**Vineyard harvest cart tow robot**

**Who needs it**
- A table-grape growers' cooperative will lease it to members. Pickers now push full carts to the packer by hand.
- The robot tows the cart there and back. Seasonal workers load and send it.

**The cart (unmodified)**
- It weighs 85 kg full and stands on its own wheels at one end.
- Under each handle is a V-shaped leg of 25 mm square tube. The legs are 430 mm apart between centres, and each V is about 225 mm across where it is to be carried.
- Up to 30 kg rests on the robot.

**Targets**
- Tow a full cart at 1.5 m/s on the level, and climb and hold a 10 percent grade. Count soil resistance as 10 percent of weight.
- Turn at row ends with the cart free to swing to any angle.
- Keep hold of the cart against 1,000 N of lift on either leg.
- Workers lift the cart's feet over nothing higher than 330 mm.
- Last an 8-hour shift, driving 40 percent of it, half of that with a full cart.
- At most 1,150 mm wide, 1,100 mm long and 55 kg, for two people to lift.
- Clear 50 mm stones and drip line.

**Safety and environment**
- Dust, spray and sun; IP54.
- Emergency stop within reach. The robot holds still when power is lost.
- It stops on touching a person anywhere across its leading side.

**Supply and service**
- 36 V, as the cooperative's other machines; charged overnight.
- Electrics reachable with hand tools, without dismantling the hitch.

**Volume and cost**
- 60 a year, in small lots.
- Build cost at most €6,000.

**Maker**
- A small field-robot builder with hand assembly and an electronics bench. Its regular suppliers mould, cast, machine, weld, print, cut and fold sheet, and coat.

The designer's answer:

**What the cart asks of the wheels**

I allow 50 kg for the rover, so the train weighs 135 kg. Up the grade on soil it needs 135 × 9.81 × (0.10 + 0.10) = 265 N. On 370 mm tyres that is 265 × 0.185 / 2 = 24.5 N m a wheel. Holding on the grade takes 12 N m a wheel.

Four driven wheels would grip better. But a hub wheel of this size weighs about 7.6 kg, and two more in place of the caster bring the rover to some 62 kg, over the limit. I take two driven wheels, steered by their difference in speed, and a trailing caster.

A separate motor, reducer, chain and axle bearings for each wheel would all need housing and sealing. The cost limit decides for a bought hub motor with gearbox and brake inside: 30 N m rated, 75 N m peak. At 480 degrees a second it gives 1.55 m/s.

The caster end I call the nose, though it trails. The tail leads.

Grip depends on where the cart's 30 kg lands. With the hitch 95 mm behind the axle the driven wheels carry about 660 N at rest, so 265 N needs a friction of 0.40, and somewhat more once the cart's pull tips load onto the caster. With the hitch 500 mm back, near the caster, they carry about 475 N and need 0.56. The hitch stays by the axle.

The battery goes in the nose. I estimate the centre of mass 107 mm behind the axle and 156 mm up, so braking lifts the caster at 0.69 g, or 31 N m a wheel. The spring-applied brakes give 20. With the 5.2 kg pack in the tail the centre moves about 40 mm forward, and the caster lifts just below 20 N m. Without a cart the drivers are also held to 20 N m in braking and reverse.

**Holding legs that nobody may alter**

A ball or pin hitch needs a fitting on the cart, which the brief rules out. So each V drops between two rollers on cross rods, and acetal guides centre the legs with 3.5 mm of play a side. If one rod end takes the whole 265 N and the cart's 30 kg, together 396 N, the 16 mm rod sees 396 × 113 / 402 = 111 MPa at the cheek, against a yield of 205 for 304 stainless.

Each foot cams back a 20 mm bolt as it comes down, and the bolt springs out over it. One spring serves both bolts. To unload, a worker pulls each knob 20 mm and turns it down into a hooked seat.

The 1,000 N of lift acts 213 mm from the pivot, so the pivot must take 213 N m. A plain bush 40 mm long would see about 5 kN at each end, in dust. I use a sealed crossed-roller ring. The 6 mm disc above it is 6061-T6: I estimate 164 MPa at the riser's rim against a yield of 276, still to be tested.

A magnet in the riser's foot faces a fixed sensor, so no cable crosses the pivot and the cradle turns endlessly. It sweeps a radius of about 296 mm, and the tyres' inner faces are 402 mm from the centreline.

**A low hitch on a sealed hull**

The feet must clear 330 mm, and the hull must clear stones. A ring standing on the deck would raise the cradle by some 35 mm and use up the whole allowance. I sink it between the frame's two spines on a folded bridge, and the end bars then top out at 293 mm. The floor is at 70 mm and the deck at 165.

At 60 a year a moulded shell cannot repay its tool, and a welded frame needs a jig and straightening. I laser-cut and fold the hull from 3 mm 5052. Eight channel-shaped trays make the frame, in four shapes of two each, and in each pair one is the other turned over. Two back to back form the axle beam. Floor and deck screw to their flanges and close the box. The walls stand on foam gaskets, 4.8 mm thick and squeezed to 3.

The cradle's cheeks, bridge and caster bracket are 5 mm 5052. Skins are powder-coated, the decks anodised, and the trays inside stay bare. Riser, rods and bushes are turned. The screws at the caster, its bracket, the stop box and the torque washers are stainless, as black ones would rust unless kept oiled. The yellow antenna hood and the stop box are printed in ASA, since the hood must pass radio.

Peak motor torque enters the hull through two flats, 15 mm across, on a 20 mm axle. Each flat is 13.2 mm long, so the couple is 75 / 0.0088 = 8.5 kN, and one 8 mm plate sees a peak of about 320 MPa. S355 barely takes that. A torque washer of the same thickness inside the wheel plate halves it.

Peak drive presses the caster down with about 400 N. Its bracket then sees about 45 MPa where the cheeks are narrowest.

**Power, stopping and leads**

The level pull is 132 N full and 49 N for the rover alone. Each for a fifth of the shift at 1.5 m/s and 70 percent efficiency, plus 22 W for electronics and 6 W on average to hold the brakes off, comes to about 105 W. A 36 V, 25 Ah pack holds 900 Wh, about 8.5 hours.

Power runs through a 40 A fuse, the main switch and a contactor to two drivers, which use the floor as heat sink. The logic supply also starts behind the main switch, so the switch cuts everything but the charging circuit. The stop button opens the contactor's coil and the drivers' enable. Two contact edges on the bumper open the enable too. Without enable the brakes close.

Each motor lead leaves the hollow axle's inner end, drops through the deck and passes the beam to its driver. Its 13 mm plug fits through slots, nut and deck, so a wheel comes off without cutting a cable.

**Putting it together and getting back in**

The trays are joined and screwed to the floor on sealant, then come the turntable, the end plates and the nose wall. The electrics go in while the tail is open. The other walls, fore deck and wheels follow, and the motors are plugged in before the aft deck closes.

That deck has ten screws, all outside the disc, and slides out with the hitch in place. Riser, disc and cradle go on next, then the caster. The battery comes last, on its own hatch with ten screws.

**Check against the brief**

The model that follows still lacks the changes called for below; the stop buttons, the bumper with its sensor, the sensing of the bolts, the stress at the latch barrel's slots and the larger pack hold up its release.

- Cart and 30 kg: met, with 111 MPa of 205 in the rods; the cart is unaltered.
- Grade: met on torque, 24.5 N m of 30 rated; brakes 20 against 12. Grip on loose soil is to be tested, and a cart that rests lightly on the cradle worsens it.
- Speed: 1.55 m/s against 1.5 by the motor's rating, but not shown on a loaded tyre and a low pack; to be worked out from the motor's curve.
- Swing: the cradle turns endlessly; whether the cart's frame clears the 370 mm tyres at every angle is to be tested.
- 1,000 N of lift: met by calculation at the disc, and in the latch barrel at the cheek, 1,000 × 106 / 992 = 107 MPa of 205. Where the knob slots open the barrel, the stress has to be worked out before release; then the whole is to be tested. No sensor reports whether the bolts are shut. One left hooked back lets the cart jump off, so the robot must not start until both are sensed shut; how that signal crosses the pivot has to be worked out.
- Lift-over height: met, 293 mm, if the cart comes in between the tyres, which stand 370 mm high.
- Shift: missed. A full pack gives about 8.5 hours, but the charger stops at 41 V to leave room for braking current, which leaves about 90 percent: 8.5 × 0.9 = 7.7 hours. The way back is counted without the empty cart. A larger pack is needed, sized once an empty cart is weighed and the draw of the added safety sensor is known; the run is to be tested, and so is the fit in the nose. Towing without a halt takes far more.
- Size: met, 1,012 mm over the hub caps by 997 mm.
- Mass: met as modelled, 46 kg estimated; the larger pack, wider bumper, posts and sensor have the remaining 9 kg between them, and whether they keep to it is to be checked.
- Clearance: met, 62 mm under the battery's screws.
- IP54: to be tested. Sun: not shown; how hot the pack and electronics get in the dark, closed hull has to be worked out.
- Emergency stop within reach: missed for a standing worker. The one button is on the left, 115 mm above the ground, so a worker must stoop to it, and from the right go round. One more on each side must stand at hand height, on posts that turn with the cradle, as posts on the hull would bar the cart's swing; where they clear the cart and how their signal crosses the pivot have to be worked out.
- Holding without power: met, 20 N m a wheel against 12.
- Stop on touch across the leading side: missed. The edges cover the middle 448 mm and give about 10 mm, while on its spring brakes the train needs 0.75 m to stop from full speed on the level, and 1.9 m down a 10 percent grade, soil drag left out. So the controller brings it down to 0.1 m/s when the camera sees people near, and holds reversing, which has no contact edge, to the same creep. Down that grade the creep still runs 8 mm plus the brakes' delay, which must be known before its speed is fixed. Bumper and edges must span the full 1,012 mm ahead of the tyres, with their strength worked out anew and the main switch and charge socket, which they would cover, moved to where a hand reaches them. A safety-rated sensor must back the camera in slowing the train, at added cost.
- 36 V and overnight charging: met, 25 Ah at 4 A in about 6.3 hours; the pack is not swapped in the field.
- Service access: met for the battery and most of what lies under the aft deck; to be tested for the bus bar and one end of the main fuse, which the disc overhangs, and for the angle sensor's board and the screws of the hood with antenna and buzzer, which can be reached only with a short key through the battery's opening.
- 60 a year: met without moulds or dies, though assembly stays handwork.
- Cost: not costed. Folded sheet, repeated trays and bought hub wheels serve it. The safety-rated sensor may take a large part of the €6,000, and is to be priced first.

design.py (build123d, millimetres) builds the pieces and their assembly, and ends with product, the parts list, where each made piece names the folder of its shop programs. Its other words: bodies: what moves as one, the first standing still; joins: how the copies of a body hold; joints: a tree, each at 0 in the pose drawn; after: joints that move first; holds_by: the pair that keeps a setting, or hand, or load; stops: copies that meet at the end of a range; couples: gears, screws, belts and cables; rolls: how it runs on the floor; springs: their two ends; cables: drawn only; order: each copy with the way it comes from, and how far; show: about six seconds of the product at work; along: threaded on before the wire is fixed; carries: the load of its use; yearly: how many are made in a year; spec: the ratings, loads, sizes and flows of such a product; turn: leaves its place by turning; drives: what moves each axis; tools: tool points with their payload; unit: two parts of one bought reducer or screw. Part 1 of 3:

FILE: design.py
"""Vineyard cart tow two hub-motor wheels, a trailing caster and a swivelling cradle for the legs of a picking cart."""
from math import acos, atan2, cos, degrees, hypot, radians, sin, sqrt, tan

from build123d import *


# ---------------------------------------------------------------- sizes
# Stock
SHEET, SHEET_R = 3, 4  # hull sheet and its inside bend radius
PLATE, PLATE_R = 5, 6.5  # caster bracket, bridge and cradle
THIN = 2  # ring spacer
STEEL = 8  # wheel plates, torque washers and nose plate
GASKET, GASKET_GAP = 4.8, 3  # hull gaskets of 3/16 inch foam, free and fitted
FOAM, FOAM_GAP = 3, 2  # gaskets of the battery hatch and the stop box, free and fitted
CLEAR = {3: 3.4, 4: 4.5, 5: 5.5, 6: 6.6, 8: 9}  # ISO 273 clearance holes
CLINCH = {4: (5.4, 7.9, 2), 5: (6.4, 8.7, 2), 6: (8.7, 11, 4), 8: (10.5, 12.7, 5.5)}  # clinch nuts: shank, body, height
PITCH = {3: 0.5, 4: 0.7, 5: 0.8, 6: 1, 8: 1.25}
TAP_DRILL, RUN_OUT = {4: 3.3, 5: 4.2, 6: 5, 8: 6.8}, 3  # a blind hole is drilled this much deeper than it is tapped

# Drive wheels
TYRE_D, TYRE_W, TRACK = 370, 95, 900
AXLE_Z = TYRE_D / 2
LUGS, LUG_H = 12, 10  # on each side of the tread
BEAD_R, RIM_R, RIM_W = 101.5, 110, 78  # 8 inch rim for a 3.50-8 tyre
DRUM_R, BOSS_R = 66, 25
AXLE_D, AXLE_FLATS, AXLE_END = 20, 15, 112  # M20 x 1.5 motor axle with two flats
GEAR_Z, BRAKE_Z, BRAKE_R = 10, -34, 45  # along the axle from the wheel's middle: the planets' face and the brake magnet's
SUN_R, PLANET_R, PINION_R, PLANETS = 10, 23, 10, 3  # pitch radii of the stepped planetary gear
ORBIT_R = SUN_R + PLANET_R
RING_R = ORBIT_R + PINION_R
GEAR_RATIO = PLANET_R / SUN_R * RING_R / PINION_R

# Hull
FLOOR_Z, DECK_Z = 70, 165
FRAME_H = DECK_Z - FLOOR_Z - 2 * SHEET
WALL_H = FRAME_H - 2 * GASKET_GAP
MID_Z = (FLOOR_Z + DECK_Z) / 2
BAY_Z = FLOOR_Z + SHEET
HALF_W, NOSE_X, NOSE_Y = 370, 126, -410
TAIL_X, TAIL_Y = 230, 210  # the far end of the hull
SLANT = 48  # of the long front walls; the tail's stand at 45 degrees
RUN, RISE, DIAGONAL = cos(radians(SLANT)), sin(radians(SLANT)), sqrt(0.5)
CORNER_Y = NOSE_Y + (HALF_W - NOSE_X) * RISE / RUN
HIP_Y = TAIL_Y - HALF_W + TAIL_X
LAP_S, LAP = 184, 28  # middle and width of the lap in the slanted wall, from the nose corner
COLUMN = (-29, 0, 29)  # heights of the wall screws about the middle
SEAM = 4  # between the two decks
DECK_HOLE, DECK_CSK = 5.5, 9  # flush M4 screws
GASKET_W, HUG = 11, 1  # its width, and how tightly it hugs a wheel plate
VENTS_S, VENT_Z, VENT_D = (36, 63), 88, 6

# Frame
FLANGE, FLANGE_LINE, TAB, TAB_LINE, RELIEF = 25, 16.5, 34, 21, 4
TAB_H = FRAME_H - 2 * SHEET
SPINE_X, TAIL_SPINE_X = 82, 182
CROSS_END = HALF_W - SHEET - STEEL
SPINE_END = -NOSE_Y - SHEET - STEEL
RIB_S = LAP_S - 26
RIB_X, RIB_Y = NOSE_X + RIB_S * RUN - 2 * SHEET * RISE, NOSE_Y + RIB_S * RISE + 2 * SHEET * RUN
CROSS_SCREWS, SPINE_SCREWS = (-330, -240, -150, 150, 240, 330), (190, 300, 368)
TAIL_SCREWS, RIB_SCREWS = (60, 175), (130, 205)
TAB_ROWS, TAIL_ROWS = (-22, 22), (-18, 18)
PORT_D, PORT_BORE = 26, 20
MOTOR_PORT_D, MOTOR_PORT_BORE = 40, 34  # two fingers draw a motor's plug through
PACK_X, LOOM_X, MOTOR_X, HOOD_LEADS_Y, TAIL_PORTS = 50, 160, 286, -345, (70, 115, 160)  # cable ports

# Wheel plates
WHEEL_PLATE_W, WHEEL_PLATE_TOP, WHEEL_BOLT_Y = 90, 208, 24
LEDGE_Y = WHEEL_PLATE_W / 2 + GASKET_W  # the plate's ears and the beam's tabs reach this far, and back the gaskets round the plate
SLOT_D, SLOT_W = AXLE_D + 0.5, AXLE_FLATS + 0.1
SLOT_R, SLOT_CORNERS = 2.2, (11.8, 16.2)  # relieved, so that the whole of each flat bears: 320 MPa at 75 N m in the plate alone
EAR, TORQUE_R = (22, 15), 17.5  # the torque washer's screw, from the axle, and its radius
LEAD_IN, LEAD_HOLE, MOTOR_LEAD = (318, -44), 16, 6  # where a motor lead passes the deck
MOTOR_PLUG = (13, 34)  # slim enough for the slots, the axle nut and the deck's hole

# Caster and its bracket
CASTER_Y, CASTER_D, CASTER_W, TRAIL, CASTER_TURN = -604, 200, 60, 40, 17
CASTER_PLATE, CASTER_BOLTS = (95, 114, 4), (67, 92)  # the standard 3-3/4 x 4-1/2 inch top plate, holes on 2-5/8 x 3-5/8
FORK_W, FORK_T, FORK_TOP, GROOVES = 105, 4, 211, 44
BRACKET_X, BRACKET_TOP, BRACKET_REACH, BRACKET_BACK = 76, 233, 250, 80
ARM_Z, LEG_TOP, FOOT_X = 205, 139, 35
LEG = 59  # narrow enough for the tyre to swivel past with 12 to spare
BRACKET_BOLT_X, BRACKET_BOLT_Z = 48, (90, 122)

# Yellow hood and stop box
HOOD_W, HOOD_H, HOOD_D, HOOD_R, SHELL = 68, 117, 32, 5, 3
HOOD_Z = BAY_Z + HOOD_H / 2
HOOD_SCREW_Z, HOOD_PORT, SOUND = (86, 149), 16, (20, 92)
HOOD_LEAD, HOOD_LEAD_X = 2.5, 3  # two leads pass a port's seal
STOP_S, STOP_Z, BOX, BOX_D, BOX_SCREWS, BOX_FOOT = 106, 115, 64, 28, 50, 8
PANEL_HOLE, BUTTON_HOLE, STOP_TRAVEL = 22.3, 16.2, 4  # IEC 60947-5-1 panel holes
BUTTON_Z, BUTTON_DEPTH = 12, 14  # the send button, in the box's side: at the trailing end, beside the stop
SEND_AT, SEND_HOLE, SEND_LEAD = (-22, 0), 8, 3  # where its lead passes the wall

# Turntable under the disc
PIVOT_Y, YAW, TOW = -95, -14, -90
BRIDGE_Z, BRIDGE_Y, BRIDGE_LEG = 128, (-170, -30), 40
BRIDGE_BOLT_Y, BRIDGE_BOLT_DROP = (-155, -100, -45), 17.5
RING_OD, RING_ID, RING_H, RING_SHOULDERS, RING_SINK = 120, 55, 15, (77, 93), (9.5, 5.4)  # crossed roller ring RU85
OUTER_PCD, INNER_PCD, RING_BOLTS = 105, 65, 8
RING_Z, RING_SPLIT = BRIDGE_Z + THIN, sum(RING_SHOULDERS) / 2
RISER_Z, RISER_D, SPIGOT_D, SPIGOT_H = RING_Z + RING_H, 76, 30, 4
PILOT_H, FINGER_D, MAGNET = 11, 14, (6, 3)
PIN_X, PIN, PIN_DEPTH = 24, (4, 12), 8  # clocks the disc on the riser, so that the angle sensor keeps its zero
SENSOR_POSTS, SENSOR_DROP, PCB = 36, 12, 1.6
SENSOR_Z = BRIDGE_Z - SENSOR_DROP
MAGNET_Z = SENSOR_Z + 3
DISC_Z, DISC_D, DISC_T = 174, 344, 6
DISC_TOP = DISC_Z + DISC_T

# Cradle: x along the cart, y across it. The rollers take the V legs of a cart of 25 mm square tube, 430 apart.
RODS = ((-118, 277), (136, 238))
ROD_D, ROD_HALF, ROD_TAP = 16, 246, 22
CHEEK_Y, CHEEK_BASE, CHEEK_R, CHEEK_FOOT = 102, (-78, 118), 15, 40
CHEEK_SCREWS, CHEEK_SCREW_Y = (-55, 20, 100), 73  # beside the latch, where a key reaches them
INSIDE_Y = CHEEK_Y - PLATE
TUBE_D, TUBE_BORE, TUBE_EDGE, TUBE_L = 25, 16.2, 0.5, 2 * INSIDE_Y - 0.4
SET_SCREW_Y = 75
ROLLER_D, ROLLER_BORE, ROLLER_SEAT, ROLLER_EDGE, END_PLAY = 28, 24, 24.6, 0.4, 0.5
BUSH_L, BUSH_FLANGE, BUSH_BORE, BUSH_EDGE = 14, 2, 16.3, 0.5
ROLLER_L = ROD_HALF - CHEEK_Y - 2 * (BUSH_FLANGE + END_PLAY)
BAR_H, BAR_T, CSK = 32, 8, 18
BAR_SPAN = hypot(RODS[1][0] - RODS[0][0], RODS[1][1] - RODS[0][1])
GUIDE_L, GUIDE_T, GUIDE_LEAD, GUIDE_SCREWS, GUIDE_TAP = 226, 15, 10, 150, 9.5  # the guides centre the legs with 3.5 of play a side

LATCH_X, LATCH_Z, BARREL_END, BARREL_HOLE = 48, 246, 196, ROLLER_D + 0.4  # the barrel is of the rollers' tube
BOLT_D, BOLT_L, BOLT_TIP, STROKE = 20, 76, 214, 20
BEVEL, BOLT_LAND, HEEL_D, HEEL_L = 50, 2, 16, 10
SLEEVE_L, SLEEVE_BORE = 40, BOLT_D + 0.3
KNOB_NECK, KNOB_NECK_L, KNOB_D, KNOB_H, KNOB_THREAD, KNOB_UNDERCUT = 8, 20, 13, 5.5, 11, (4.4, 2.4)  # an ISO 7379 shoulder screw
HEEL_Y, KNOB_AT = BOLT_TIP - BOLT_L, 10
KNOB_Y = HEEL_Y + KNOB_AT
KNOB_SLOT, PARK, HOOK = KNOB_NECK + 0.4, 50, 4  # a knob is pulled back, turned down by PARK, and let forward by HOOK into its seat
SLOT_FLOOR, HOOK_LIP = 3.8, 6  # from the barrel's axis
BLOCK_W, BLOCK_T, BLOCK_TOP, BLOCK_FOOT, BLOCK_SCREW = 52, BAR_T, 20, 34, (16, -24)
SPRING_D, SPRING_WIRE, SPRING_FREE, SPRING_COILS = 19, 1.2, 350, 40  # between the two bolts: 6 N shut, 9 N open; the barrel guides it
SPRING_L = 2 * HEEL_Y

# Bumper on the wall that leads
BUMPER_H, BUMPER_X, PANE_ROOM = 72, 224, 1  # it bears the wheels' 810 N at 95 MPa, and gives under 1
EDGE, EDGE_GRIP, EDGE_PORT_X = (30, 16), 12, -95  # a contact edge's section, and how far it is pushed onto a flange

# Battery, in the nose on a hatch of its own: it brings the centre of mass back, so that braking does not lift the caster
BATTERY, BATTERY_Y, BATTERY_SCREWS, BATTERY_TAP = (138, 200, 78), -276, (110, 170), 9
PLUG, PLUG_Z, PLUG_SUNK = (30, 16, 32), 98, 10
HATCH_Y, HATCH, OPENING, HATCH_SCREWS, HATCH_POST = -254, (182, 286), (148, 252), (164, 268), 7.1
HATCH_TOP = FLOOR_Z - FOAM_GAP

# Electrics, all under the aft deck
DRIVER_AT, DRIVER, DRIVER_FEET = (MOTOR_X, 59), (96, 64), (82, 50)
CONTACTOR_AT, CONTACTOR_FEET = (150, 150), 56
BUS_AT, BUS_FEET = (-4, 45), 64
FUSE_AT, FUSE_FEET = (110, 45), 70
BLADE_AT, BLADE_FEET = (280, 105), 44  # the converter's fuse on the right, the charger's on the left
COMPUTER_AT, COMPUTER_FEET = (55, 126), (116, 70)
CONVERTER_AT, CONVERTER_FEET = (-154, 148), 86
CAMERA, CAMERA_GAP, CAMERA_SCREWS, CAMERA_STUDS, CAMERA_STUD_Y = (90, 25, 25), 2, 45, 116, 191
CAMERA_BACK = TAIL_Y - SHEET - CAMERA_GAP - CAMERA[1]
WINDOW, PANE = (92, 26), (104, 38, 2)
SWITCH_S, GUARD = 70, (56, 27, 2)  # along the slanted tail walls; the main switch's guard
BOARD_AT, BOARD, BOARD_HOLES, BOARD_POST = (-70, 128), (110, 80), (98, 68), 10
BOARD_Z = FLOOR_Z + BOARD_POST
SOCKET_PITCH = 2.5  # JST XH
SOCKETS = {  # poles and place on the control board; spare poles key the bumper, angle, send and coil plugs against their neighbours
    "supply": (2, -38, 30), "bumper": (6, -24.5, 30), "computer": (3, -9.5, 30), "left driver": (4, 3, 30), "angle": (5, 18, 30), "right driver": (4, 33, 30),
    "stop": (4, -31, -30), "send": (3, -15, -30), "buzzer": (2, 12, -30), "coil": (6, 30, -30)}
SENSOR_BOARD, SENSOR_SOCKET_Y = (46, 46), -24
SENSOR_BOARD_Y = -13


# ---------------------------------------------------------------- places
def at(point, way=(0, 0, 1)):
    """A place whose z axis points along way."""
    return Plane(origin=point, z_dir=way).location


def upright(point, way):
    """A place on an upright wall: z points out of it, y up."""
    return Plane(origin=point, x_dir=(-way[1], way[0], 0), z_dir=way).location


def flipped(place):
    return place * Rot(180, 0, 0)


def fore(side, s, z, depth=0):
    """On a slanted front wall, s from the nose corner and depth behind the outline."""
    return upright((side * (NOSE_X + s * RUN - depth * RISE), NOSE_Y + s * RISE + depth * RUN, z), (side * RISE, -RUN, 0))


def aft(side, s, z, depth=0):
    """On a slanted tail wall, s from the tail corner."""
    return upright((side * (TAIL_X + (s - depth) * DIAGONAL), TAIL_Y - (s + depth) * DIAGONAL, z), (side * DIAGONAL, DIAGONAL, 0))


def grid(centre, dx, dy):
    return [(centre[0] + x, centre[1] + y) for x in sorted({-dx / 2, dx / 2}) for y in sorted({-dy / 2, dy / 2})]


def circle_of(pcd, count=RING_BOLTS):
    return [(pcd / 2 * cos(turn), pcd / 2 * sin(turn)) for turn in (radians(360 * (k + 0.5) / count) for k in range(count))]


SIDES = (1, -1)
EAST, WEST, NORTH, SOUTH, UP, DOWN = (1, 0, 0), (-1, 0, 0), (0, 1, 0), (0, -1, 0), (0, 0, 1), (0, 0, -1)
MIDDLE = Pos(0, 0, MID_Z)
PIVOT = Pos(0, PIVOT_Y, 0)
CRADLE = PIVOT * Rot(0, 0, YAW)
SWIVEL = Pos(0, CASTER_Y, 0) * Rot(0, 0, CASTER_TURN)
CASTER_HUB = SWIVEL * Pos(0, -TRAIL, CASTER_D / 2) * Rot(0, 90, 0)
HUBS = [Pos(side * TRACK / 2, 0, AXLE_Z) * Rot(0, side * 90, 0) for side in SIDES]
SENSOR = PIVOT * Rot(0, 0, 180)
BARREL = CRADLE * upright((LATCH_X, 0, LATCH_Z), NORTH)
STOP_SEAT = fore(-1, STOP_S, STOP_Z, SHEET)
STOP_BOX = STOP_SEAT * Pos(0, 0, FOAM_GAP)
BUTTON_SEAT = upright((-BOX / 2, 0, BUTTON_Z), WEST)

# The frame is eight folded trays: x along a tray, y the way its flanges point. A left one is a right one turned over.
TRAYS = {
    "Cross tray": [MIDDLE * Rot(180, 0, 0), MIDDLE],
    "Spine": [Plane((side * SPINE_X, 0, MID_Z), SOUTH, (0, 0, side)).location for side in SIDES],
    "Tail spine": [Plane((side * TAIL_SPINE_X, 0, MID_Z), NORTH, (0, 0, -side)).location for side in SIDES],
    "Rib": [Pos(0, RIB_Y, MID_Z) * Rot(0, turn, 0) for turn in (0, 180)]}
FLANGE_SCREWS = {"Cross tray": CROSS_SCREWS, "Spine": SPINE_SCREWS, "Tail spine": TAIL_SCREWS, "Rib": RIB_SCREWS}
RIB_TAB = Pos(0, -RIB_Y, 0)
TRAY_NUTS = {  # clinch nuts by thread
    name: {4: [at((x, FLANGE_LINE, way * (FRAME_H / 2 - SHEET)), (0, 0, -way)) for x in FLANGE_SCREWS[name] for way in SIDES], **tabs} for name, tabs in {
        "Cross tray": {8: [at((side * (CROSS_END - SHEET), WHEEL_BOLT_Y, z), (-side, 0, 0)) for side in SIDES for z in TAB_ROWS]},
        "Spine": {6: [at((2 * SHEET, TAB_LINE, z), EAST) for z in TAB_ROWS], 8: [at((SPINE_END - SHEET, TAB_LINE, z), WEST) for z in COLUMN]},
        "Tail spine": {6: [at((2 * SHEET, TAB_LINE, z), EAST) for z in TAB_ROWS], 8: [at((TAIL_Y - 2 * SHEET, TAB_LINE, z), WEST) for z in TAIL_ROWS]},
        "Rib": {6: [at((SPINE_X + 2 * SHEET, TAB_LINE, z), EAST) for z in TAB_ROWS], 8: [RIB_TAB * fore(1, LAP_S, z, 3 * SHEET) * Rot(180, 0, 0) for z in COLUMN]}}.items()}
SKIN_SCREWS = sorted((tuple((place * Pos(x, FLANGE_LINE, 0)).position)[:2] for name in TRAYS for place in TRAYS[name] for x in FLANGE_SCREWS[name]), key=lambda p: p[1])
FORE_SCREWS, AFT_SCREWS = [p for p in SKIN_SCREWS if p[1] < 0], [p for p in SKIN_SCREWS if p[1] > 0]

NOSE_BOLTS = [upright((side * (SPINE_X + TAB_LINE), NOSE_Y, z), SOUTH) for side in SIDES for z in COLUMN]
LAP_BOLTS = [fore(side, LAP_S, z) for side in SIDES for z in COLUMN]
TAIL_BOLTS = [upright((side * (TAIL_SPINE_X + TAB_LINE), TAIL_Y, z), NORTH) for side in SIDES for z in TAIL_ROWS]
WHEEL_BOLTS = [upright((side * HALF_W, y, z), (side, 0, 0)) for side in SIDES for y in (-WHEEL_BOLT_Y, WHEEL_BOLT_Y) for z in TAB_ROWS]
BRACKET_BOLTS = [(side * BRACKET_BOLT_X, z) for side in SIDES for z in BRACKET_BOLT_Z]
BOX_CORNERS = grid((0, 0), BOX_SCREWS, BOX_SCREWS)
BRIDGE_NUTS = [at((side * (SPINE_X - PLATE), y, MID_Z - BRIDGE_BOLT_DROP), (-side, 0, 0)) for side in SIDES for y in BRIDGE_BOLT_Y]
CHEEK_FEET = [(x, side * CHEEK_SCREW_Y) for side in SIDES for x in CHEEK_SCREWS]
BLOCK_SCREWS = grid((0, BLOCK_SCREW[1]), 2 * BLOCK_SCREW[0], 0)
GUIDE_HOLES = grid((0, 0), GUIDE_SCREWS, 0)
BATTERY_HOLES = grid((0, BATTERY_Y), *BATTERY_SCREWS)
HATCH_HOLES = [*grid((0, HATCH_Y), *HATCH_SCREWS), *grid((0, HATCH_Y), HATCH_SCREWS[0], HATCH_SCREWS[1] / 3), *grid((0, HATCH_Y), 0, HATCH_SCREWS[1])]
BEAM_PORTS = (PACK_X, -PACK_X, -LOOM_X)
EDGE_PORT = upright((EDGE_PORT_X, TAIL_Y, 0), NORTH)
DRIVERS = [(side * DRIVER_AT[0], DRIVER_AT[1]) for side in SIDES]
BLADES = [(side * BLADE_AT[0], BLADE_AT[1]) for side in SIDES]
STUDS = [  # pressed into the floor
    *(p for centre in DRIVERS for p in grid(centre, *DRIVER_FEET)), *grid(CONTACTOR_AT, 0, CONTACTOR_FEET), *grid(BUS_AT, BUS_FEET, 0), *grid(FUSE_AT, FUSE_FEET, 0),
    *grid(COMPUTER_AT, *COMPUTER_FEET), *grid(CONVERTER_AT, 0, CONVERTER_FEET), *grid((0, CAMERA_STUD_Y), CAMERA_STUDS, 0), *(p for centre in BLADES for p in grid(centre, BLADE_FEET, 0))]
BOARD_POSTS = grid(BOARD_AT, *BOARD_HOLES)
SENSOR_HOLES = grid((0, 0), SENSOR_POSTS, 0)
LOW = (Align.CENTER, Align.CENTER, Align.MIN)
HIGH = (Align.CENTER, Align.CENTER, Align.MAX)


# ---------------------------------------------------------------- sketches that several pieces share
def bent(points, t=SHEET, r=SHEET_R):
    """Section of a bent sheet: one face runs through the points, and the metal lies to their left."""
    outer = [Vector(p) for p in points]
    lefts = [(b - a).normalized().rotate(Axis.Z, 90) for a, b in zip(outer, outer[1:])]
    mitres = [lefts[0], *((a + b) / (1 + a.dot(b)) for a, b in zip(lefts, lefts[1:])), lefts[-1]]
    inner = [p + m * t for p, m in zip(outer, mitres)]
    with BuildSketch() as section:
        Polygon(*outer, *inner[::-1], align=None)
        for k in range(1, len(outer) - 1):
            turns_left = lefts[k - 1].cross(lefts[k]).Z > 0
            fillet(section.vertices().sort_by_distance(outer[k])[0], r + t if turns_left else r)
            fillet(section.vertices().sort_by_distance(inner[k])[0], r if turns_left else r + t)
    return section.sketch


def outline(points):
    """A polygon; a third number rounds that corner."""
    corners = [p[:2] for p in points]
    if sum(a[0] * b[1] - a[1] * b[0] for a, b in zip(corners, corners[1:] + corners[:1])) < 0:
        corners.reverse()
    with BuildSketch() as shape:
        Polygon(*corners, align=None)
        for x, y, radius in (p for p in points if len(p) > 2):
            fillet(shape.vertices().sort_by_distance((x, y, 0))[0], radius)
    return shape.sketch


def half_section(points):
    """Radii and heights, for a revolve about z."""
    return Plane.XZ * outline(points)


def plan(inset=0):
    """The hull seen from above."""
    nose, corner, tail = (inset * tan(radians(turn / 2)) for turn in (SLANT, 90 - SLANT, 45))
    right = [(NOSE_X - nose, NOSE_Y + inset), (HALF_W - inset, CORNER_Y + corner), (HALF_W - inset, HIP_Y - tail), (TAIL_X - tail, TAIL_Y - inset)]
    return outline([(x, y, SHEET + SHEET_R) for x, y in right + [(-x, y) for x, y in right[::-1]]])


def tray(path, flanges, tall=(1,)):
    """A folded tray: web and end tabs follow the path, flanges run between two x, and beyond them the web is as high as the walls at the ends in tall."""
    with BuildPart() as part:
        extrude(bent(path), amount=FRAME_H / 2 - SHEET - SHEET_R, both=True)
        for side in tall:
            with BuildPart():
                extrude(bent(path), amount=TAB_H / 2, both=True)
                split(bisect_by=Plane((side * (flanges[1] + RELIEF), 0, 0), z_dir=(side, 0, 0)))
        section = bent([(FLANGE, FRAME_H / 2), (0, FRAME_H / 2), (0, -FRAME_H / 2), (FLANGE, -FRAME_H / 2)])
        extrude(Plane.YZ.offset(flanges[0]) * section, amount=flanges[1] - flanges[0], dir=EAST)
    return part.part


def nut_holes(name):
    for thread, places in TRAY_NUTS[name].items():
        with Locations(*places):
            Hole(CLINCH[thread][0] / 2, SHEET + 1)


def web_holes(places, d):
    with Locations(*(at((x, 0, z), SOUTH) for x, z in places)):
        Hole(d / 2, SHEET + 1)


def blind_thread(d, depth):
    Hole(d / 2, depth)
    Hole(TAP_DRILL[d] / 2, depth + RUN_OUT)


def wall_holes(places, d):
    with Locations(*places):
        Hole(d / 2, 3 * SHEET)


# ---------------------------------------------------------------- hull
def make_floor():
    with BuildPart() as part:
        with BuildSketch():
            add(plan())
            with Locations(*SKIN_SCREWS):
                Circle(CLEAR[4] / 2, mode=Mode.SUBTRACT)
            with Locations(*STUDS):  # flush M4 studs
                Circle(2, mode=Mode.SUBTRACT)
            with Locations(*BOARD_POSTS):  # flush M3 standoffs
                Circle(2.1, mode=Mode.SUBTRACT)
            with Locations((0, HATCH_Y)):  # the battery and its plugs pass
                RectangleRounded(*OPENING, 6, mode=Mode.SUBTRACT)
            with Locations(*HATCH_HOLES):  # flush M4 standoffs, which set the squeeze of the hatch's gasket
                Circle(HATCH_POST / 2, mode=Mode.SUBTRACT)
        extrude(amount=SHEET)
    return part.part


def make_battery_hatch():  # the battery is screwed to it, and comes down with it
    with BuildPart() as part:
        with BuildSketch():
            with Locations((0, HATCH_Y)):
                RectangleRounded(*HATCH, 9)
            with Locations(*HATCH_HOLES):
                Circle(CLEAR[4] / 2, mode=Mode.SUBTRACT)
            with Locations(*BATTERY_HOLES):
                Circle(CLEAR[5] / 2, mode=Mode.SUBTRACT)
        extrude(amount=SHEET)
    return part.part


def make_hatch_gasket():
    with BuildPart() as part:
        with BuildSketch():
            with Locations((0, HATCH_Y)):
                RectangleRounded(*HATCH, 9)
                RectangleRounded(*OPENING, 6, mode=Mode.SUBTRACT)
            with Locations(*HATCH_HOLES):
                Circle(HATCH_POST / 2, mode=Mode.SUBTRACT)
        extrude(amount=FOAM)
    return part.part


def deck(way, screws):
    """The half of the deck on one side of the axle, notched round the wheel plates."""
    with BuildPart() as part:
        with BuildSketch():
            add(plan())
            split(bisect_by=Plane((0, way * SEAM / 2, 0), z_dir=(0, way, 0)))
            with Locations(*grid((0, 0), 2 * HALF_W, 0)):
                Rectangle(2 * (SHEET + STEEL) + 1, WHEEL_PLATE_W + 1, mode=Mode.SUBTRACT)
        extrude(amount=SHEET, dir=UP)
        with Locations(*((*p, SHEET) for p in screws)):
            CounterSinkHole(DECK_HOLE / 2, DECK_CSK / 2, counter_sink_angle=90)
    return part.part


def make_fore_deck():
    with BuildPart() as part:
        add(deck(-1, FORE_SCREWS))
        with Locations((0, PIVOT_Y)):
            Hole(RISER_D / 2 + 2)
        with Locations(*grid((0, LEAD_IN[1]), 2 * LEAD_IN[0], 0)):
            Hole(LEAD_HOLE / 2)
    return part.part


def make_aft_deck():
    """The hatch over all the electrics, their fuses and the motors' plugs; its screws lie outside the disc, and it slides out from under it."""
    return deck(1, AFT_SCREWS)


def make_gasket():
    with BuildPart() as part:
        with BuildSketch():
            add(plan())
            add(plan(GASKET_W), mode=Mode.SUBTRACT)
            with Locations(*grid((0, 0), 2 * (CROSS_END + 1), 0)):
                RectangleRounded(2 * (GASKET_W - 1), 2 * LEDGE_Y, 4)
            with Locations(*grid((0, 0), 2 * CROSS_END + STEEL, 0)):
                Rectangle(STEEL - 2 * HUG, WHEEL_PLATE_W - 2 * HUG, mode=Mode.SUBTRACT)
        extrude(amount=GASKET)
    return part.part


def make_nose_wall():
    """The nose and two wings, which lap behind the flank walls."""
    corner = NOSE_X - SHEET / RISE
    tip = fore(1, LAP_S + LAP / 2, 0, SHEET).position
    with BuildPart() as part:
        extrude(bent([(-tip.X, tip.Y), (-corner, NOSE_Y), (corner, NOSE_Y), (tip.X, tip.Y)]), amount=WALL_H / 2, both=True)
        wall_holes(NOSE_BOLTS + LAP_BOLTS, CLEAR[8])
        wall_holes([upright((x, NOSE_Y, z - MID_Z), SOUTH) for x, z in BRACKET_BOLTS], CLEAR[8])
        wall_holes([upright((0, NOSE_Y, z - MID_Z), SOUTH) for z in HOOD_SCREW_Z], CLEAR[4])
        wall_holes([upright((0, NOSE_Y, 0), SOUTH)], HOOD_PORT)
        wall_holes([fore(1, s, VENT_Z - MID_Z) for s in VENTS_S], VENT_D)
        box = fore(-1, STOP_S, STOP_Z - MID_Z)
        wall_holes([box], PORT_D)
        wall_holes([box * Pos(SEND_AT)], SEND_HOLE)
        wall_holes([box * Pos(p) for p in BOX_CORNERS], CLINCH[4][0])
    return part.part


def make_flank_wall():
    start = fore(1, LAP_S - LAP / 2, 0).position
    with BuildPart() as part:
        extrude(bent([(start.X, start.Y), (HALF_W, CORNER_Y), (HALF_W, -0.2)]), amount=WALL_H / 2, both=True)
        wall_holes(LAP_BOLTS[:3] + WHEEL_BOLTS[:2], CLEAR[8])
    return part.part


def make_tail_wall():
    right = [(HALF_W, 0.2), (HALF_W, HIP_Y), (TAIL_X, TAIL_Y)]
    with BuildPart() as part:
        extrude(bent(right + [(-x, y) for x, y in right[::-1]]), amount=WALL_H / 2, both=True)
        wall_holes(TAIL_BOLTS + [p for p in WHEEL_BOLTS if p.position.Y > 0], CLEAR[8])
        wall_holes([aft(1, SWITCH_S, 0), aft(-1, SWITCH_S, 0)], PANEL_HOLE)
        wall_holes([EDGE_PORT], HOOD_PORT)
        with BuildSketch(Plane.XZ.offset(-TAIL_Y)):
            RectangleRounded(*WINDOW, 6)
        extrude(amount=SHEET, mode=Mode.SUBTRACT)
    return part.part


def make_bumper():  # a channel on the tail wall's four screws; the window lies sunk in its web
    with BuildPart() as part:
        with BuildSketch(Plane.YZ):
            add(bent([(TAIL_Y + FLANGE, BUMPER_H / 2), (TAIL_Y, BUMPER_H / 2), (TAIL_Y, -BUMPER_H / 2), (TAIL_Y + FLANGE, -BUMPER_H / 2)]))
        extrude(amount=BUMPER_X, both=True)
        wall_holes([flipped(place) for place in TAIL_BOLTS], CLEAR[8])
        wall_holes([flipped(EDGE_PORT)], HOOD_PORT)
        with BuildSketch(Plane.XZ.offset(-TAIL_Y)):
            RectangleRounded(PANE[0] + 2 * PANE_ROOM, PANE[1] + 2 * PANE_ROOM, 10 + PANE_ROOM)
        extrude(amount=-SHEET, mode=Mode.SUBTRACT)
    return part.part


def make_cross_tray():  # two, back to back, are the axle beam
    end = CROSS_END - GASKET_W - 2
    with BuildPart() as part:
        add(tray([(-CROSS_END, LEDGE_Y), (-CROSS_END, 0), (CROSS_END, 0), (CROSS_END, LEDGE_Y)], (-end, end), SIDES))
        nut_holes("Cross tray")
        web_holes([(side * (x + TAB_LINE), z) for side in SIDES for x in (SPINE_X, TAIL_SPINE_X) for z in TAB_ROWS], CLEAR[6])
        web_holes([(x, 0) for x in BEAM_PORTS], PORT_D)
        web_holes([(side * MOTOR_X, 0) for side in SIDES], MOTOR_PORT_D)
    return part.part


def make_spine():
    with BuildPart() as part:
        add(tray([(SHEET, TAB), (SHEET, 0), (SPINE_END, 0), (SPINE_END, TAB)], (FLANGE + 1, SPINE_END - 15)))
        nut_holes("Spine")
        web_holes([(-y, way * BRIDGE_BOLT_DROP) for y in BRIDGE_BOLT_Y for way in SIDES] + [(-RIB_Y - TAB_LINE, z) for z in TAB_ROWS], CLEAR[6])
        web_holes([(-HOOD_LEADS_Y, 0)], PORT_D)
    return part.part


def make_tail_spine():
    end = TAIL_Y - SHEET
    with BuildPart() as part:
        add(tray([(SHEET, TAB), (SHEET, 0), (end, 0), (end, TAB)], (FLANGE + 1, end - 15)))
        nut_holes("Tail spine")
        web_holes([(y, 0) for y in TAIL_PORTS], PORT_D)
    return part.part


def make_rib():
    root, tab = SPINE_X + SHEET, LAP_S + LAP / 2 - RIB_S
    with BuildPart() as part:
        add(tray([(root, TAB), (root, 0), (RIB_X, 0), (RIB_X + tab * RUN, tab * RISE)], (SPINE_X + FLANGE + 1, RIB_X - 13)))
        nut_holes("Rib")
        web_holes([(LOOM_X, 0)], PORT_D)
    return part.part


def make_nose_plate():  # takes the caster bracket's bolts
    with BuildPart() as part:
        with BuildSketch():
            RectangleRounded(2 * (SPINE_X + TAB + 1), TAB_H, 4)
            Circle(HOOD_PORT / 2, mode=Mode.SUBTRACT)
            with Locations(*((side * (SPINE_X + TAB_LINE), z) for side in SIDES for z in COLUMN)):
                Circle(CLEAR[8] / 2, mode=Mode.SUBTRACT)
        extrude(amount=STEEL)
        with Locations(*((x, z - MID_Z) for x, z in BRACKET_BOLTS)):
            Hole(4)  # M8
        with Locations(*((0, z - MID_Z) for z in HOOD_SCREW_Z)):
            Hole(CLEAR[4] / 2)
    return part.part


def axle_slot(play=0):
    """Takes the M20 motor axle and its flats, 15 across, and lets the motor's plug through."""
    with BuildSketch() as slot:
        Circle(SLOT_D / 2 + play)
        Rectangle(SLOT_W + 2 * play, 2 * SLOT_D, mode=Mode.INTERSECT)
        with GridLocations(*SLOT_CORNERS, 2, 2):
            Circle(SLOT_R + play)
    return slot.sketch


def make_wheel_plate():
    foot, top, half = BAY_Z - AXLE_Z, WHEEL_PLATE_TOP - AXLE_Z, WHEEL_PLATE_W / 2
    with BuildPart() as part:
        with BuildSketch():
            add(outline([(-half, foot), (half, foot), (half, top, 6), (-half, top, 6)]))
            with Locations((0, MID_Z - AXLE_Z)):  # the ears
                RectangleRounded(2 * LEDGE_Y, WALL_H, 2)
            add(axle_slot(), mode=Mode.SUBTRACT)
            with Locations(*((side * WHEEL_BOLT_Y, MID_Z + z - AXLE_Z) for side in SIDES for z in TAB_ROWS)):
                Circle(CLEAR[8] / 2, mode=Mode.SUBTRACT)
        extrude(amount=STEEL)
        with Locations(EAR):
            Hole(2.5)  # M5
    return part.part


def belted(a, ra, b, rb):
    """The four points where two common tangents touch two circles."""
    base, spread = atan2(b[1] - a[1], b[0] - a[0]), acos((ra - rb) / hypot(b[0] - a[0], b[1] - a[1]))
    return [(c[0] + r * cos(base + way * spread), c[1] + r * sin(base + way * spread)) for c, r, way in ((a, ra, -1), (b, rb, -1), (b, rb, 1), (a, ra, 1))]


def make_torque_washer():
    """Its slot is the plate's, so that the two bear together; the axle nut, at 120 N m, clamps both."""
    with BuildPart() as part:
        with BuildSketch():
            Circle(TORQUE_R)
            with Locations(EAR):
                Circle(7.5)
            add(outline(belted((0, 0), TORQUE_R, EAR, 7.5)))
            add(axle_slot(), mode=Mode.SUBTRACT)
            with Locations(EAR):
                Circle(CLEAR[5] / 2, mode=Mode.SUBTRACT)
        extrude(amount=STEEL)
    return part.part


# ---------------------------------------------------------------- nose
def make_caster_bracket():
    """A top, two cheeks and two feet from one blank; y = 0 is the nose."""
    bend = PLATE + PLATE_R
    with BuildPart() as part:
        with BuildSketch(Plane.XZ.offset(bend)):
            add(bent([(BRACKET_X, BAY_Z), (BRACKET_X, BRACKET_TOP), (-BRACKET_X, BRACKET_TOP), (-BRACKET_X, BAY_Z)], PLATE, PLATE_R))
        extrude(amount=BRACKET_REACH - bend)
        with BuildSketch(Plane.YZ):
            add(outline([(-BRACKET_REACH, BRACKET_TOP), (-BRACKET_REACH, ARM_Z, 4), (-LEG - 44, ARM_Z, 16), (-LEG, 125, 60), (-LEG, BAY_Z, 3), (0, BAY_Z),
                         (0, LEG_TOP), (-bend - 3, LEG_TOP), (-BRACKET_BACK, BRACKET_TOP - bend - 2), (-BRACKET_BACK, BRACKET_TOP)]))
        extrude(amount=BRACKET_X + 1, both=True, mode=Mode.INTERSECT)
        with BuildSketch(Plane.XY.offset(BAY_Z)):
            add(bent([(BRACKET_X, -bend - 2), (BRACKET_X, 0), (FOOT_X, 0)], PLATE, PLATE_R))
            add(bent([(-FOOT_X, 0), (-BRACKET_X, 0), (-BRACKET_X, -bend - 2)], PLATE, PLATE_R))
        extrude(amount=LEG_TOP - BAY_Z)
        with Locations(*(at((x, 0, z), NORTH) for x, z in BRACKET_BOLTS), *(at((x, y, BRACKET_TOP)) for x, y in grid((0, CASTER_Y - NOSE_Y), *CASTER_BOLTS))):
            Hole(CLEAR[8] / 2, PLATE + 1)
    return part.part


def make_hood():
    """The yellow block: it lets the radio through, and shelters antenna and buzzer."""
    with BuildPart() as part:
        with BuildSketch():
            RectangleRounded(HOOD_W, HOOD_H, HOOD_R)
        extrude(amount=HOOD_D)
        chamfer(part.edges().group_by(Axis.Z)[-1], SHELL - 0.5)
        with BuildSketch():
            RectangleRounded(HOOD_W - 2 * SHELL, HOOD_H - 2 * SHELL, HOOD_R - SHELL)
            with Locations(*((0, z - HOOD_Z) for z in HOOD_SCREW_Z)):
                Circle(6, mode=Mode.SUBTRACT)
        extrude(amount=HOOD_D - SHELL - 1, mode=Mode.SUBTRACT)
        with Locations(*((0, z - HOOD_Z) for z in HOOD_SCREW_Z)):
            Hole(2.5, 9)  # M4 heat-set inserts
        with Locations((SOUND[0], SOUND[1] - HOOD_Z)):
            Hole(2.5)
    return part.part


def make_hood_back():
    with BuildPart() as part:
        with BuildSketch():
            RectangleRounded(HOOD_W, HOOD_H, HOOD_R)
            with Locations(*((0, z - HOOD_Z) for z in HOOD_SCREW_Z)):
                Circle(CLEAR[4] / 2, mode=Mode.SUBTRACT)
            with Locations((0, MID_Z - HOOD_Z)):
                Circle(HOOD_PORT / 2, mode=Mode.SUBTRACT)
        extrude(amount=SHEET)
    return part.part


def make_stop_box():
    with BuildPart() as part:
        with BuildSketch():
            RectangleRounded(BOX, BOX, 4)
        extrude(amount=BOX_D)
        chamfer(part.edges().group_by(Axis.Z)[-1], 2)
        with BuildSketch():
            RectangleRounded(BOX - 2 * SHELL, BOX - 2 * SHELL, 1)
            with Locations(*grid((0, 0), BOX_SCREWS + 4, BOX_SCREWS + 4)):
                RectangleRounded(16, 16, 5, mode=Mode.SUBTRACT)
        extrude(amount=BOX_D - SHELL - 1, mode=Mode.SUBTRACT)
        Hole(PANEL_HOLE / 2)
        with Locations(BUTTON_SEAT):
            Hole(BUTTON_HOLE / 2, SHELL + 1)
        with Locations(*BOX_CORNERS):  # the screws clamp these feet, and the gasket lies round them
            Cylinder(BOX_FOOT / 2, FOAM_GAP, align=HIGH)
        with Locations(*((x, y, BOX_D) for x, y in BOX_CORNERS)):
            CounterBoreHole(CLEAR[4] / 2, 3.8, 3)
    return part.part


def make_box_gasket():
    with BuildPart() as part:
        with BuildSketch():
            RectangleRounded(BOX, BOX, 4)
            Circle(PORT_D / 2, mode=Mode.SUBTRACT)
            with Locations(*BOX_CORNERS):
                Circle(BOX_FOOT / 2, mode=Mode.SUBTRACT)
            with Locations(SEND_AT):
                Circle(SEND_HOLE / 2 + 1.5, mode=Mode.SUBTRACT)
        extrude(amount=FOAM)
    return part.part


# ---------------------------------------------------------------- turntable
def make_bridge():  # carries the slewing ring between the spines
    foot = BRIDGE_Z - BRIDGE_LEG
    with BuildPart() as part:
        with BuildSketch(Plane.XZ.offset(-BRIDGE_Y[1])):
            add(bent([(SPINE_X, foot), (SPINE_X, BRIDGE_Z), (-SPINE_X, BRIDGE_Z), (-SPINE_X, foot)], PLATE, PLATE_R))
        extrude(amount=BRIDGE_Y[1] - BRIDGE_Y[0])
        with Locations(*BRIDGE_NUTS):
            Hole(CLINCH[6][0] / 2, PLATE + 1)
        with Locations(*((x, y + PIVOT_Y, BRIDGE_Z) for x, y in circle_of(OUTER_PCD))):
            Hole(CLINCH[5][0] / 2, PLATE + 1)
        with Locations((0, PIVOT_Y, BRIDGE_Z)):
            Hole(FINGER_D / 2 + 3, PLATE + 1)
            with Locations(*SENSOR_HOLES):
                Hole(2.1, PLATE + 1)
    return part.part


def make_ring_spacer():  # lifts the turning inner ring clear of the bridge
    with BuildPart() as part:
        with BuildSketch():
            Circle(RING_OD / 2)
            Circle(RING_SHOULDERS[1] / 2, mode=Mode.SUBTRACT)
            with Locations(*circle_of(OUTER_PCD)):
                Circle(CLEAR[5] / 2, mode=Mode.SUBTRACT)
        extrude(amount=THIN)
    return part.part


RISER_H, PILOT_D, FINGER_L, LEAD = DISC_Z - RISER_Z, RING_ID - 0.06, RISER_Z - MAGNET_Z, 0.8  # LEAD: the chamfer of every spigot
MAGNET_SEAT = MAGNET[0] + 0.1


def make_riser():  # centres in the slewing ring and the disc, and holds the sensor's magnet
    with BuildPart() as part:
        Cylinder(RISER_D / 2, RISER_H, align=LOW)
        Cylinder(SPIGOT_D / 2, RISER_H + SPIGOT_H, align=LOW)
        Cylinder(PILOT_D / 2, PILOT_H, align=HIGH)
        Cylinder(FINGER_D / 2, FINGER_L, align=HIGH)
        rims = [(SPIGOT_D, RISER_H + SPIGOT_H), (RISER_D, RISER_H), (RISER_D, 0), (PILOT_D, -PILOT_H), (FINGER_D, -FINGER_L)]
        chamfer([e for e in part.edges().filter_by(GeomType.CIRCLE) if any(abs(2 * e.radius - d) + abs(e.arc_center.Z - z) < 0.01 for d, z in rims)], LEAD)
        with Locations((0, 0, -FINGER_L)):
            Hole(MAGNET_SEAT / 2, MAGNET[1])
        with Locations(*circle_of(INNER_PCD)):
            Hole(CLEAR[5] / 2)
        with Locations((PIN_X, 0, RISER_H)):
            Hole(PIN[0] / 2, PIN_DEPTH)
            with Locations((0, 0, -PIN_DEPTH)):  # the drill's point
                Cone(0, PIN[0] / 2, 0.3 * PIN[0], align=HIGH, mode=Mode.SUBTRACT)
    return part.part


def make_disc():
    with BuildPart() as part:
        with BuildSketch():
            Circle(DISC_D / 2)
            Circle(SPIGOT_D / 2 + 0.2, mode=Mode.SUBTRACT)
            with Locations(*circle_of(INNER_PCD)):
                Circle(CLEAR[5] / 2, mode=Mode.SUBTRACT)
            with Locations((PIN_X, 0)):
                Circle(PIN[0] / 2 + 0.25, mode=Mode.SUBTRACT)
            with Locations(*CHEEK_FEET):
                Circle(CLINCH[6][0] / 2, mode=Mode.SUBTRACT)
        extrude(amount=DISC_T)
    return part.part


# ---------------------------------------------------------------- cradle
def cheek(side):
    """An upright plate of the cradle, with its foot turned inward. The higher rod meets the cart's upright leg."""
    knee = DISC_TOP + PLATE + PLATE_R
    path = [(side * (CHEEK_Y - CHEEK_FOOT), DISC_TOP), (side * CHEEK_Y, DISC_TOP), (side * CHEEK_Y, RODS[0][1] + 2 * CHEEK_R)]
    left, right = (CHEEK_BASE[0], knee), (CHEEK_BASE[1], knee)
    ridge = belted(RODS[0], CHEEK_R, RODS[1], CHEEK_R)[2:]
    with BuildPart() as part:
        with BuildSketch(Plane.XZ):
            add(outline([(left[0], DISC_TOP), (right[0], DISC_TOP), right, belted(right, 0, RODS[1], CHEEK_R)[1], RODS[1], *ridge, RODS[0], belted(left, 0, RODS[0], CHEEK_R)[2], left]))
            with Locations(*RODS):
                Circle(CHEEK_R)
                Circle(TUBE_BORE / 2, mode=Mode.SUBTRACT)
            with Locations((LATCH_X, LATCH_Z)):
                Circle(BARREL_HOLE / 2, mode=Mode.SUBTRACT)
                with Locations(*BLOCK_SCREWS):
                    Circle(CLEAR[6] / 2, mode=Mode.SUBTRACT)
        extrude(amount=CHEEK_Y + 1, both=True)
        with BuildSketch(Plane.YZ):
            add(bent(path[::side], PLATE, PLATE_R))
        extrude(amount=DISC_D, both=True, mode=Mode.INTERSECT)
        with Locations(*((x, side * CHEEK_SCREW_Y, DISC_TOP) for x in CHEEK_SCREWS)):
            Hole(CLEAR[6] / 2, PLATE + 1)
    return part.part


def make_far_cheek():
    return cheek(1)


def make_near_cheek():
    return cheek(-1)


def make_rod():
    with BuildPart() as part:
        Cylinder(ROD_D / 2, 2 * ROD_HALF)
        chamfer(part.edges().filter_by(GeomType.CIRCLE), LEAD)
        with Locations((0, 0, ROD_HALF), (0, 0, -ROD_HALF)):
            blind_thread(8, ROD_TAP)
    return part.part


def make_spacer_tube():
    """Stands between the cheeks; its two set screws hold the rod."""
    with BuildPart() as part:
        Cylinder(TUBE_D / 2, TUBE_L)
        Hole(TUBE_BORE / 2)
        chamfer(part.edges().filter_by(GeomType.CIRCLE), TUBE_EDGE)
        with Locations(*(at((TUBE_D / 2, 0, side * SET_SCREW_Y), EAST) for side in SIDES)):
            Hole(2, TUBE_D / 2)  # M4
    return part.part


def seated_tube(length, bush_length):
    """Stainless tube with a seat for a bush in each end."""
    with BuildPart() as part:
        Cylinder(ROLLER_D / 2, length)
        Hole(ROLLER_BORE / 2)
        with Locations((0, 0, length / 2), (0, 0, -length / 2)):
            Hole(ROLLER_SEAT / 2, bush_length + 1)  # bush seats
        chamfer([e for e in part.edges().filter_by(GeomType.CIRCLE) if abs(e.arc_center.Z) > length / 2 - 0.01], ROLLER_EDGE)
    return part.part


def make_roller():
    return seated_tube(ROLLER_L, BUSH_L)


BUSH_D = ROLLER_SEAT + 0.1  # pressed in


def flanged_bush(length, bore):
    with BuildPart() as part:
        Cylinder(ROLLER_D / 2, BUSH_FLANGE, align=LOW)
        Cylinder(BUSH_D / 2, length, align=HIGH)
        Hole(bore / 2)
        chamfer(part.edges().group_by(Axis.Z)[0].sort_by(SortBy.RADIUS)[-1], BUSH_EDGE)
    return part.part


def make_roller_bush():  # cheek and end bar trap the flanges
    return flanged_bush(BUSH_L, BUSH_BORE)


def make_end_bar():
    with BuildPart() as part:
        with BuildSketch():
            SlotCenterToCenter(BAR_SPAN, BAR_H)
        extrude(amount=BAR_T)
        with Locations(*((side * BAR_SPAN / 2, 0, BAR_T) for side in SIDES)):
            CounterSinkHole(CLEAR[8] / 2, CSK / 2, counter_sink_angle=90)  # flush M8 screws
        with Locations(*((*p, BAR_T) for p in GUIDE_HOLES)):
            CounterSinkHole(CLEAR[4] / 2, DECK_CSK / 2, counter_sink_angle=90)  # flush M4 screws
    return part.part


GUIDE_SECTION = [(-BAR_H / 2, 0), (BAR_H / 2, 0), (BAR_H / 2, GUIDE_T - GUIDE_LEAD), (BAR_H / 2 - GUIDE_LEAD, GUIDE_T), (-BAR_H / 2, GUIDE_T)]


def make_leg_guide():  # inside an end bar; its bevel leads the leg in
    with BuildPart() as part:
        with BuildSketch(Plane.YZ):
            add(outline(GUIDE_SECTION))
        extrude(amount=GUIDE_L / 2, both=True)
        with Locations(*(at((*p, 0), DOWN) for p in GUIDE_HOLES)):
            blind_thread(4, GUIDE_TAP)
    return part.part

PARK_Y = KNOB_Y - STROKE


def knob_slot(side):
    """Along the barrel and across it: the straight slot, the turn, and the seat behind its hook."""
    half, first, last, out = KNOB_SLOT / 2, KNOB_Y + KNOB_NECK / 2, PARK_Y - KNOB_NECK / 2, ROLLER_D / 2 + 4
    lip, seat = last + KNOB_SLOT, PARK_Y + HOOK + KNOB_NECK / 2
    corners = [(first, -half, 3), (last, -half, 3), (last, out, 2.1), (seat, out, 2.1), (seat, HOOK_LIP, 2.1), (lip, HOOK_LIP, 0.3), (lip, half, 0.3), (first, half, 3)]
    return outline([(side * along, across, radius) for along, across, radius in corners])


def make_latch_barrel():  # passes through both cheeks, and carries a bolt in each end
    with BuildPart() as part:
        add(seated_tube(2 * BARREL_END, SLEEVE_L))
        with BuildSketch(Plane((SLOT_FLOOR, 0, 0), UP, EAST)):
            add([knob_slot(side) for side in SIDES])
        extrude(amount=ROLLER_D / 2, dir=EAST, mode=Mode.SUBTRACT)
    return part.part


def make_latch_sleeve():
    return flanged_bush(SLEEVE_L, SLEEVE_BORE)


def make_latch_block():  # inside a cheek; its set screw holds the barrel
    half = BLOCK_W / 2
    with BuildPart() as part:
        with BuildSketch():
            add(outline([(-half, -BLOCK_FOOT, 8), (half, -BLOCK_FOOT, 8), (half, BLOCK_TOP, 15), (-half, BLOCK_TOP, 15)]))
            Circle(BARREL_HOLE / 2, mode=Mode.SUBTRACT)
        extrude(amount=BLOCK_T)
        with Locations(*BLOCK_SCREWS):
            Hole(3)  # M6
        with Locations(at((-half, 0, BLOCK_T / 2), WEST)):
            Hole(2, half)  # M4
    return part.part


BOLT_EDGE, BEVEL_L = 0.5, (BOLT_D - BOLT_LAND) / tan(radians(BEVEL))


def make_latch_bolt():  # the bevel looks up, and the heel centres the spring
    with BuildPart() as part:
        Cylinder(BOLT_D / 2, BOLT_L, align=LOW)
        Cylinder(HEEL_D / 2, HEEL_L, align=HIGH)
        chamfer([e for e in part.edges().filter_by(GeomType.CIRCLE) if e.radius > HEEL_D / 2 + 1 or e.arc_center.Z < -1], BOLT_EDGE)
        split(bisect_by=Plane((0, BOLT_LAND - BOLT_D / 2, BOLT_L), EAST, (0, -cos(radians(BEVEL)), -sin(radians(BEVEL)))))
        with Locations(at((0, 0, KNOB_AT), EAST)):
            Hole(3)  # M6
    return part.part


def make_latch_knob():
    with BuildPart() as part:
        with Locations((0, 0, KNOB_NECK_L)):
            Cylinder(KNOB_D / 2, KNOB_H, align=LOW)
        chamfer(part.edges().sort_by(Axis.Z)[-1], 0.6)
        Cylinder(KNOB_NECK / 2, KNOB_NECK_L, align=LOW)
        Cylinder(KNOB_UNDERCUT[0] / 2, KNOB_UNDERCUT[1], align=HIGH)
        with Locations((0, 0, -KNOB_UNDERCUT[1])):
            Cylinder(3, KNOB_THREAD - KNOB_UNDERCUT[1], align=HIGH)  # M6
        chamfer(part.edges().sort_by(Axis.Z)[0], 0.6)
        with BuildSketch(Plane.XY.offset(KNOB_NECK_L + KNOB_H)):
            RegularPolygon(2, 6, major_radius=False)
        extrude(amount=-3.3, mode=Mode.SUBTRACT)
    return part.part


def make_latch_spring():
    return make_ring(SPRING_D - 2 * SPRING_WIRE, SPRING_D, SPRING_L)


# ---------------------------------------------------------------- mounts and boards
def make_camera_bracket():
    back, top = CAMERA_BACK - SHEET, MID_Z - BAY_Z + CAMERA[2] / 2
    with BuildPart() as part:
        with BuildSketch(Plane.YZ):
            add(bent([(back, top), (back, 0), (CAMERA_STUD_Y + 7, 0)]))
        extrude(amount=CAMERA_STUDS / 2 + 9, both=True)
        with Locations(*grid((0, CAMERA_STUD_Y), CAMERA_STUDS, 0)):
            Hole(CLEAR[4] / 2, SHEET + 1)
        wall_holes([at((side * CAMERA_SCREWS / 2, back, MID_Z - BAY_Z), SOUTH) for side in SIDES], CLEAR[3])
    return part.part


def make_window():
    with BuildPart() as part:
        with BuildSketch():
            RectangleRounded(*PANE[:2], 10)
        extrude(amount=PANE[2])
    return part.part


BOARD_R, BOARD_DRILL = 3, 3.2


def make_control_board():
    with BuildPart() as part:
        with BuildSketch():
            RectangleRounded(*BOARD, BOARD_R)
            with GridLocations(*BOARD_HOLES, 2, 2):
                Circle(BOARD_DRILL / 2, mode=Mode.SUBTRACT)
        extrude(amount=PCB)
    return part.part


def make_angle_board():  # the sensor chip sits at the origin
    with BuildPart() as part:
        with BuildSketch():
            with Locations((0, SENSOR_BOARD_Y)):
                RectangleRounded(*SENSOR_BOARD, BOARD_R)
            with Locations(*SENSOR_HOLES):
                Circle(BOARD_DRILL / 2, mode=Mode.SUBTRACT)
        extrude(amount=PCB)
    return part.part


# ---------------------------------------------------------------- standard parts
def make_turned(points):
    with BuildPart() as part:
        revolve(half_section(points), Axis.Z)
    return part.part


def make_ring(bore, outside, length, z=0):
    return make_turned([(bore / 2, z), (outside / 2, z), (outside / 2, z + length), (bore / 2, z + length)])


def make_screw(kind, d, length):
    head, high, key = {
        "cap": {4: (7, 4, 3), 5: (8.5, 5, 4), 6: (10, 6, 5), 8: (13, 8, 6)}, "hex": {8: (13, 5.3, 0)}, "flush": {4: (8.9, 0, 2.5), 8: (17.9, 0, 5)}, "set": {4: (4, 0, 2)},
        "button": {3: (5.7, 1.65, 2), 4: (7.6, 2.2, 2.5), 5: (9.5, 2.75, 3), 6: (10.5, 3.3, 4), 8: (14, 4.4, 5)}}[kind][d]
    with BuildPart() as part:
        Cylinder(d / 2, length, align=HIGH)
        chamfer(part.edges().sort_by(Axis.Z)[0], min(0.12 * d, 0.6))
        if kind == "cap":
            revolve(half_section([(0, 0), (head / 2, 0), (head / 2, 0.9 * high), (0.45 * head, high), (0, high)]), Axis.Z)
        if kind == "flush":
            Cone(d / 2, head / 2, (head - d) / 2, align=HIGH)
        if kind == "button":
            with BuildSketch(Plane.XZ):
                with BuildLine():
                    Polyline((0.22 * head, high), (0, high), (0, 0), (head / 2, 0), (head / 2, 0.15 * high))
                    RadiusArc((head / 2, 0.15 * high), (0.22 * head, high), -0.6 * head)
                make_face()
            revolve(axis=Axis.Z)
        if kind == "hex":
            with BuildSketch():
                RegularPolygon(head / 2, 6, major_radius=False)
            extrude(amount=high)
        else:
            with BuildSketch(Plane.XY.offset(high)):
                RegularPolygon(key / 2, 6, major_radius=False)
            extrude(amount=-0.55 * (high or d / 2), mode=Mode.SUBTRACT)
    return part.part


def make_nut(d, flats, high, collar=0):
    with BuildPart() as part:
        with BuildSketch():
            RegularPolygon(flats / 2, 6, major_radius=False)
        extrude(amount=high)
        if collar:
            Cylinder(0.46 * flats, high + collar, align=LOW)
        Hole(d / 2)
    return part.part


def make_clinch_nut(d):
    shank, body, high = CLINCH[d]
    return make_turned([(d / 2, -0.9), (shank / 2, -0.9), (shank / 2, 0), (body / 2, 0), (body / 2, high), (d / 2, high)])


def make_pin(d, length):
    return make_turned([(0, 0), (d / 2, 0), (d / 2, length), (0, length)])


def make_block(size):
    with BuildPart() as part:
        Box(*size, align=LOW)
    return part.part


def make_grommet(hole, bore, panel):
    r, lip = hole / 2, hole / 2 + 1.5
    return make_turned([(bore / 2, 1.5), (lip, 1.5, 0.7), (lip, 0), (r, 0), (r, -panel), (r + min(1.5, hole / 16), -panel), (r, -panel - 2), (bore / 2, -panel - 2)])


def make_port_seal():
    with BuildPart() as part:
        Cylinder(HOOD_PORT / 2 + 0.5, 2 * SHEET + STEEL, align=LOW)
        with GridLocations(2 * HOOD_LEAD_X, 0, 2, 1):
            Hole(HOOD_LEAD / 2)
    return part.part


def make_seam_strip():
    stem = SEAM / 2 + 0.5  # squeezed by a fifth between the decks
    with BuildPart() as part:
        with BuildSketch(Plane.YZ):
            add(outline([(-stem, -SHEET), (stem, -SHEET), (stem, 0), (SEAM, 0), (SEAM, 1.5, 1), (-SEAM, 1.5, 1), (-SEAM, 0), (-stem, 0)]))
        extrude(amount=CROSS_END, both=True)
    return part.part


def make_contact_edge():  # clips over a flange of the bumper; a push on its nose opens the contacts in the hollow
    (deep, high), nose = EDGE, EDGE[0] - EDGE[1] / 2
    with BuildPart() as part:
        with BuildSketch(Plane.YZ):
            add(outline([(0, -high / 2, 2), (deep, -high / 2, 7.5), (deep, high / 2, 7.5), (0, high / 2, 2)]))
            Rectangle(2 * EDGE_GRIP, SHEET - 0.4, mode=Mode.SUBTRACT)
            with Locations((nose, 0)):
                Circle(high / 2 - 2.5, mode=Mode.SUBTRACT)
        extrude(amount=BUMPER_X, both=True)
    return part.part


def make_v_ring():
    r, high = RISER_D / 2, DISC_Z - DECK_Z
    free = r - 1  # it is stretched onto the riser
    return make_turned([(free, high), (free, 3.5), (r + 2, 3.5), (r + 5, 0), (r + 6.5, 0), (r + 3.5, 4.5), (r + 6, 4.5), (r + 5, high)])


# ---------------------------------------------------------------- bought hub motor wheel: z points outward along the axle
SHOULDER = TRACK / 2 - HALF_W + SHEET  # from the wheel's middle to the wheel plate
PLANET_PLACES = circle_of(2 * ORBIT_R, PLANETS)


def both_sides(points):
    """A wheel's section from the radii and widths of one side."""
    return half_section(points + [(p[0], -p[1], *p[2:]) for p in points[::-1]])
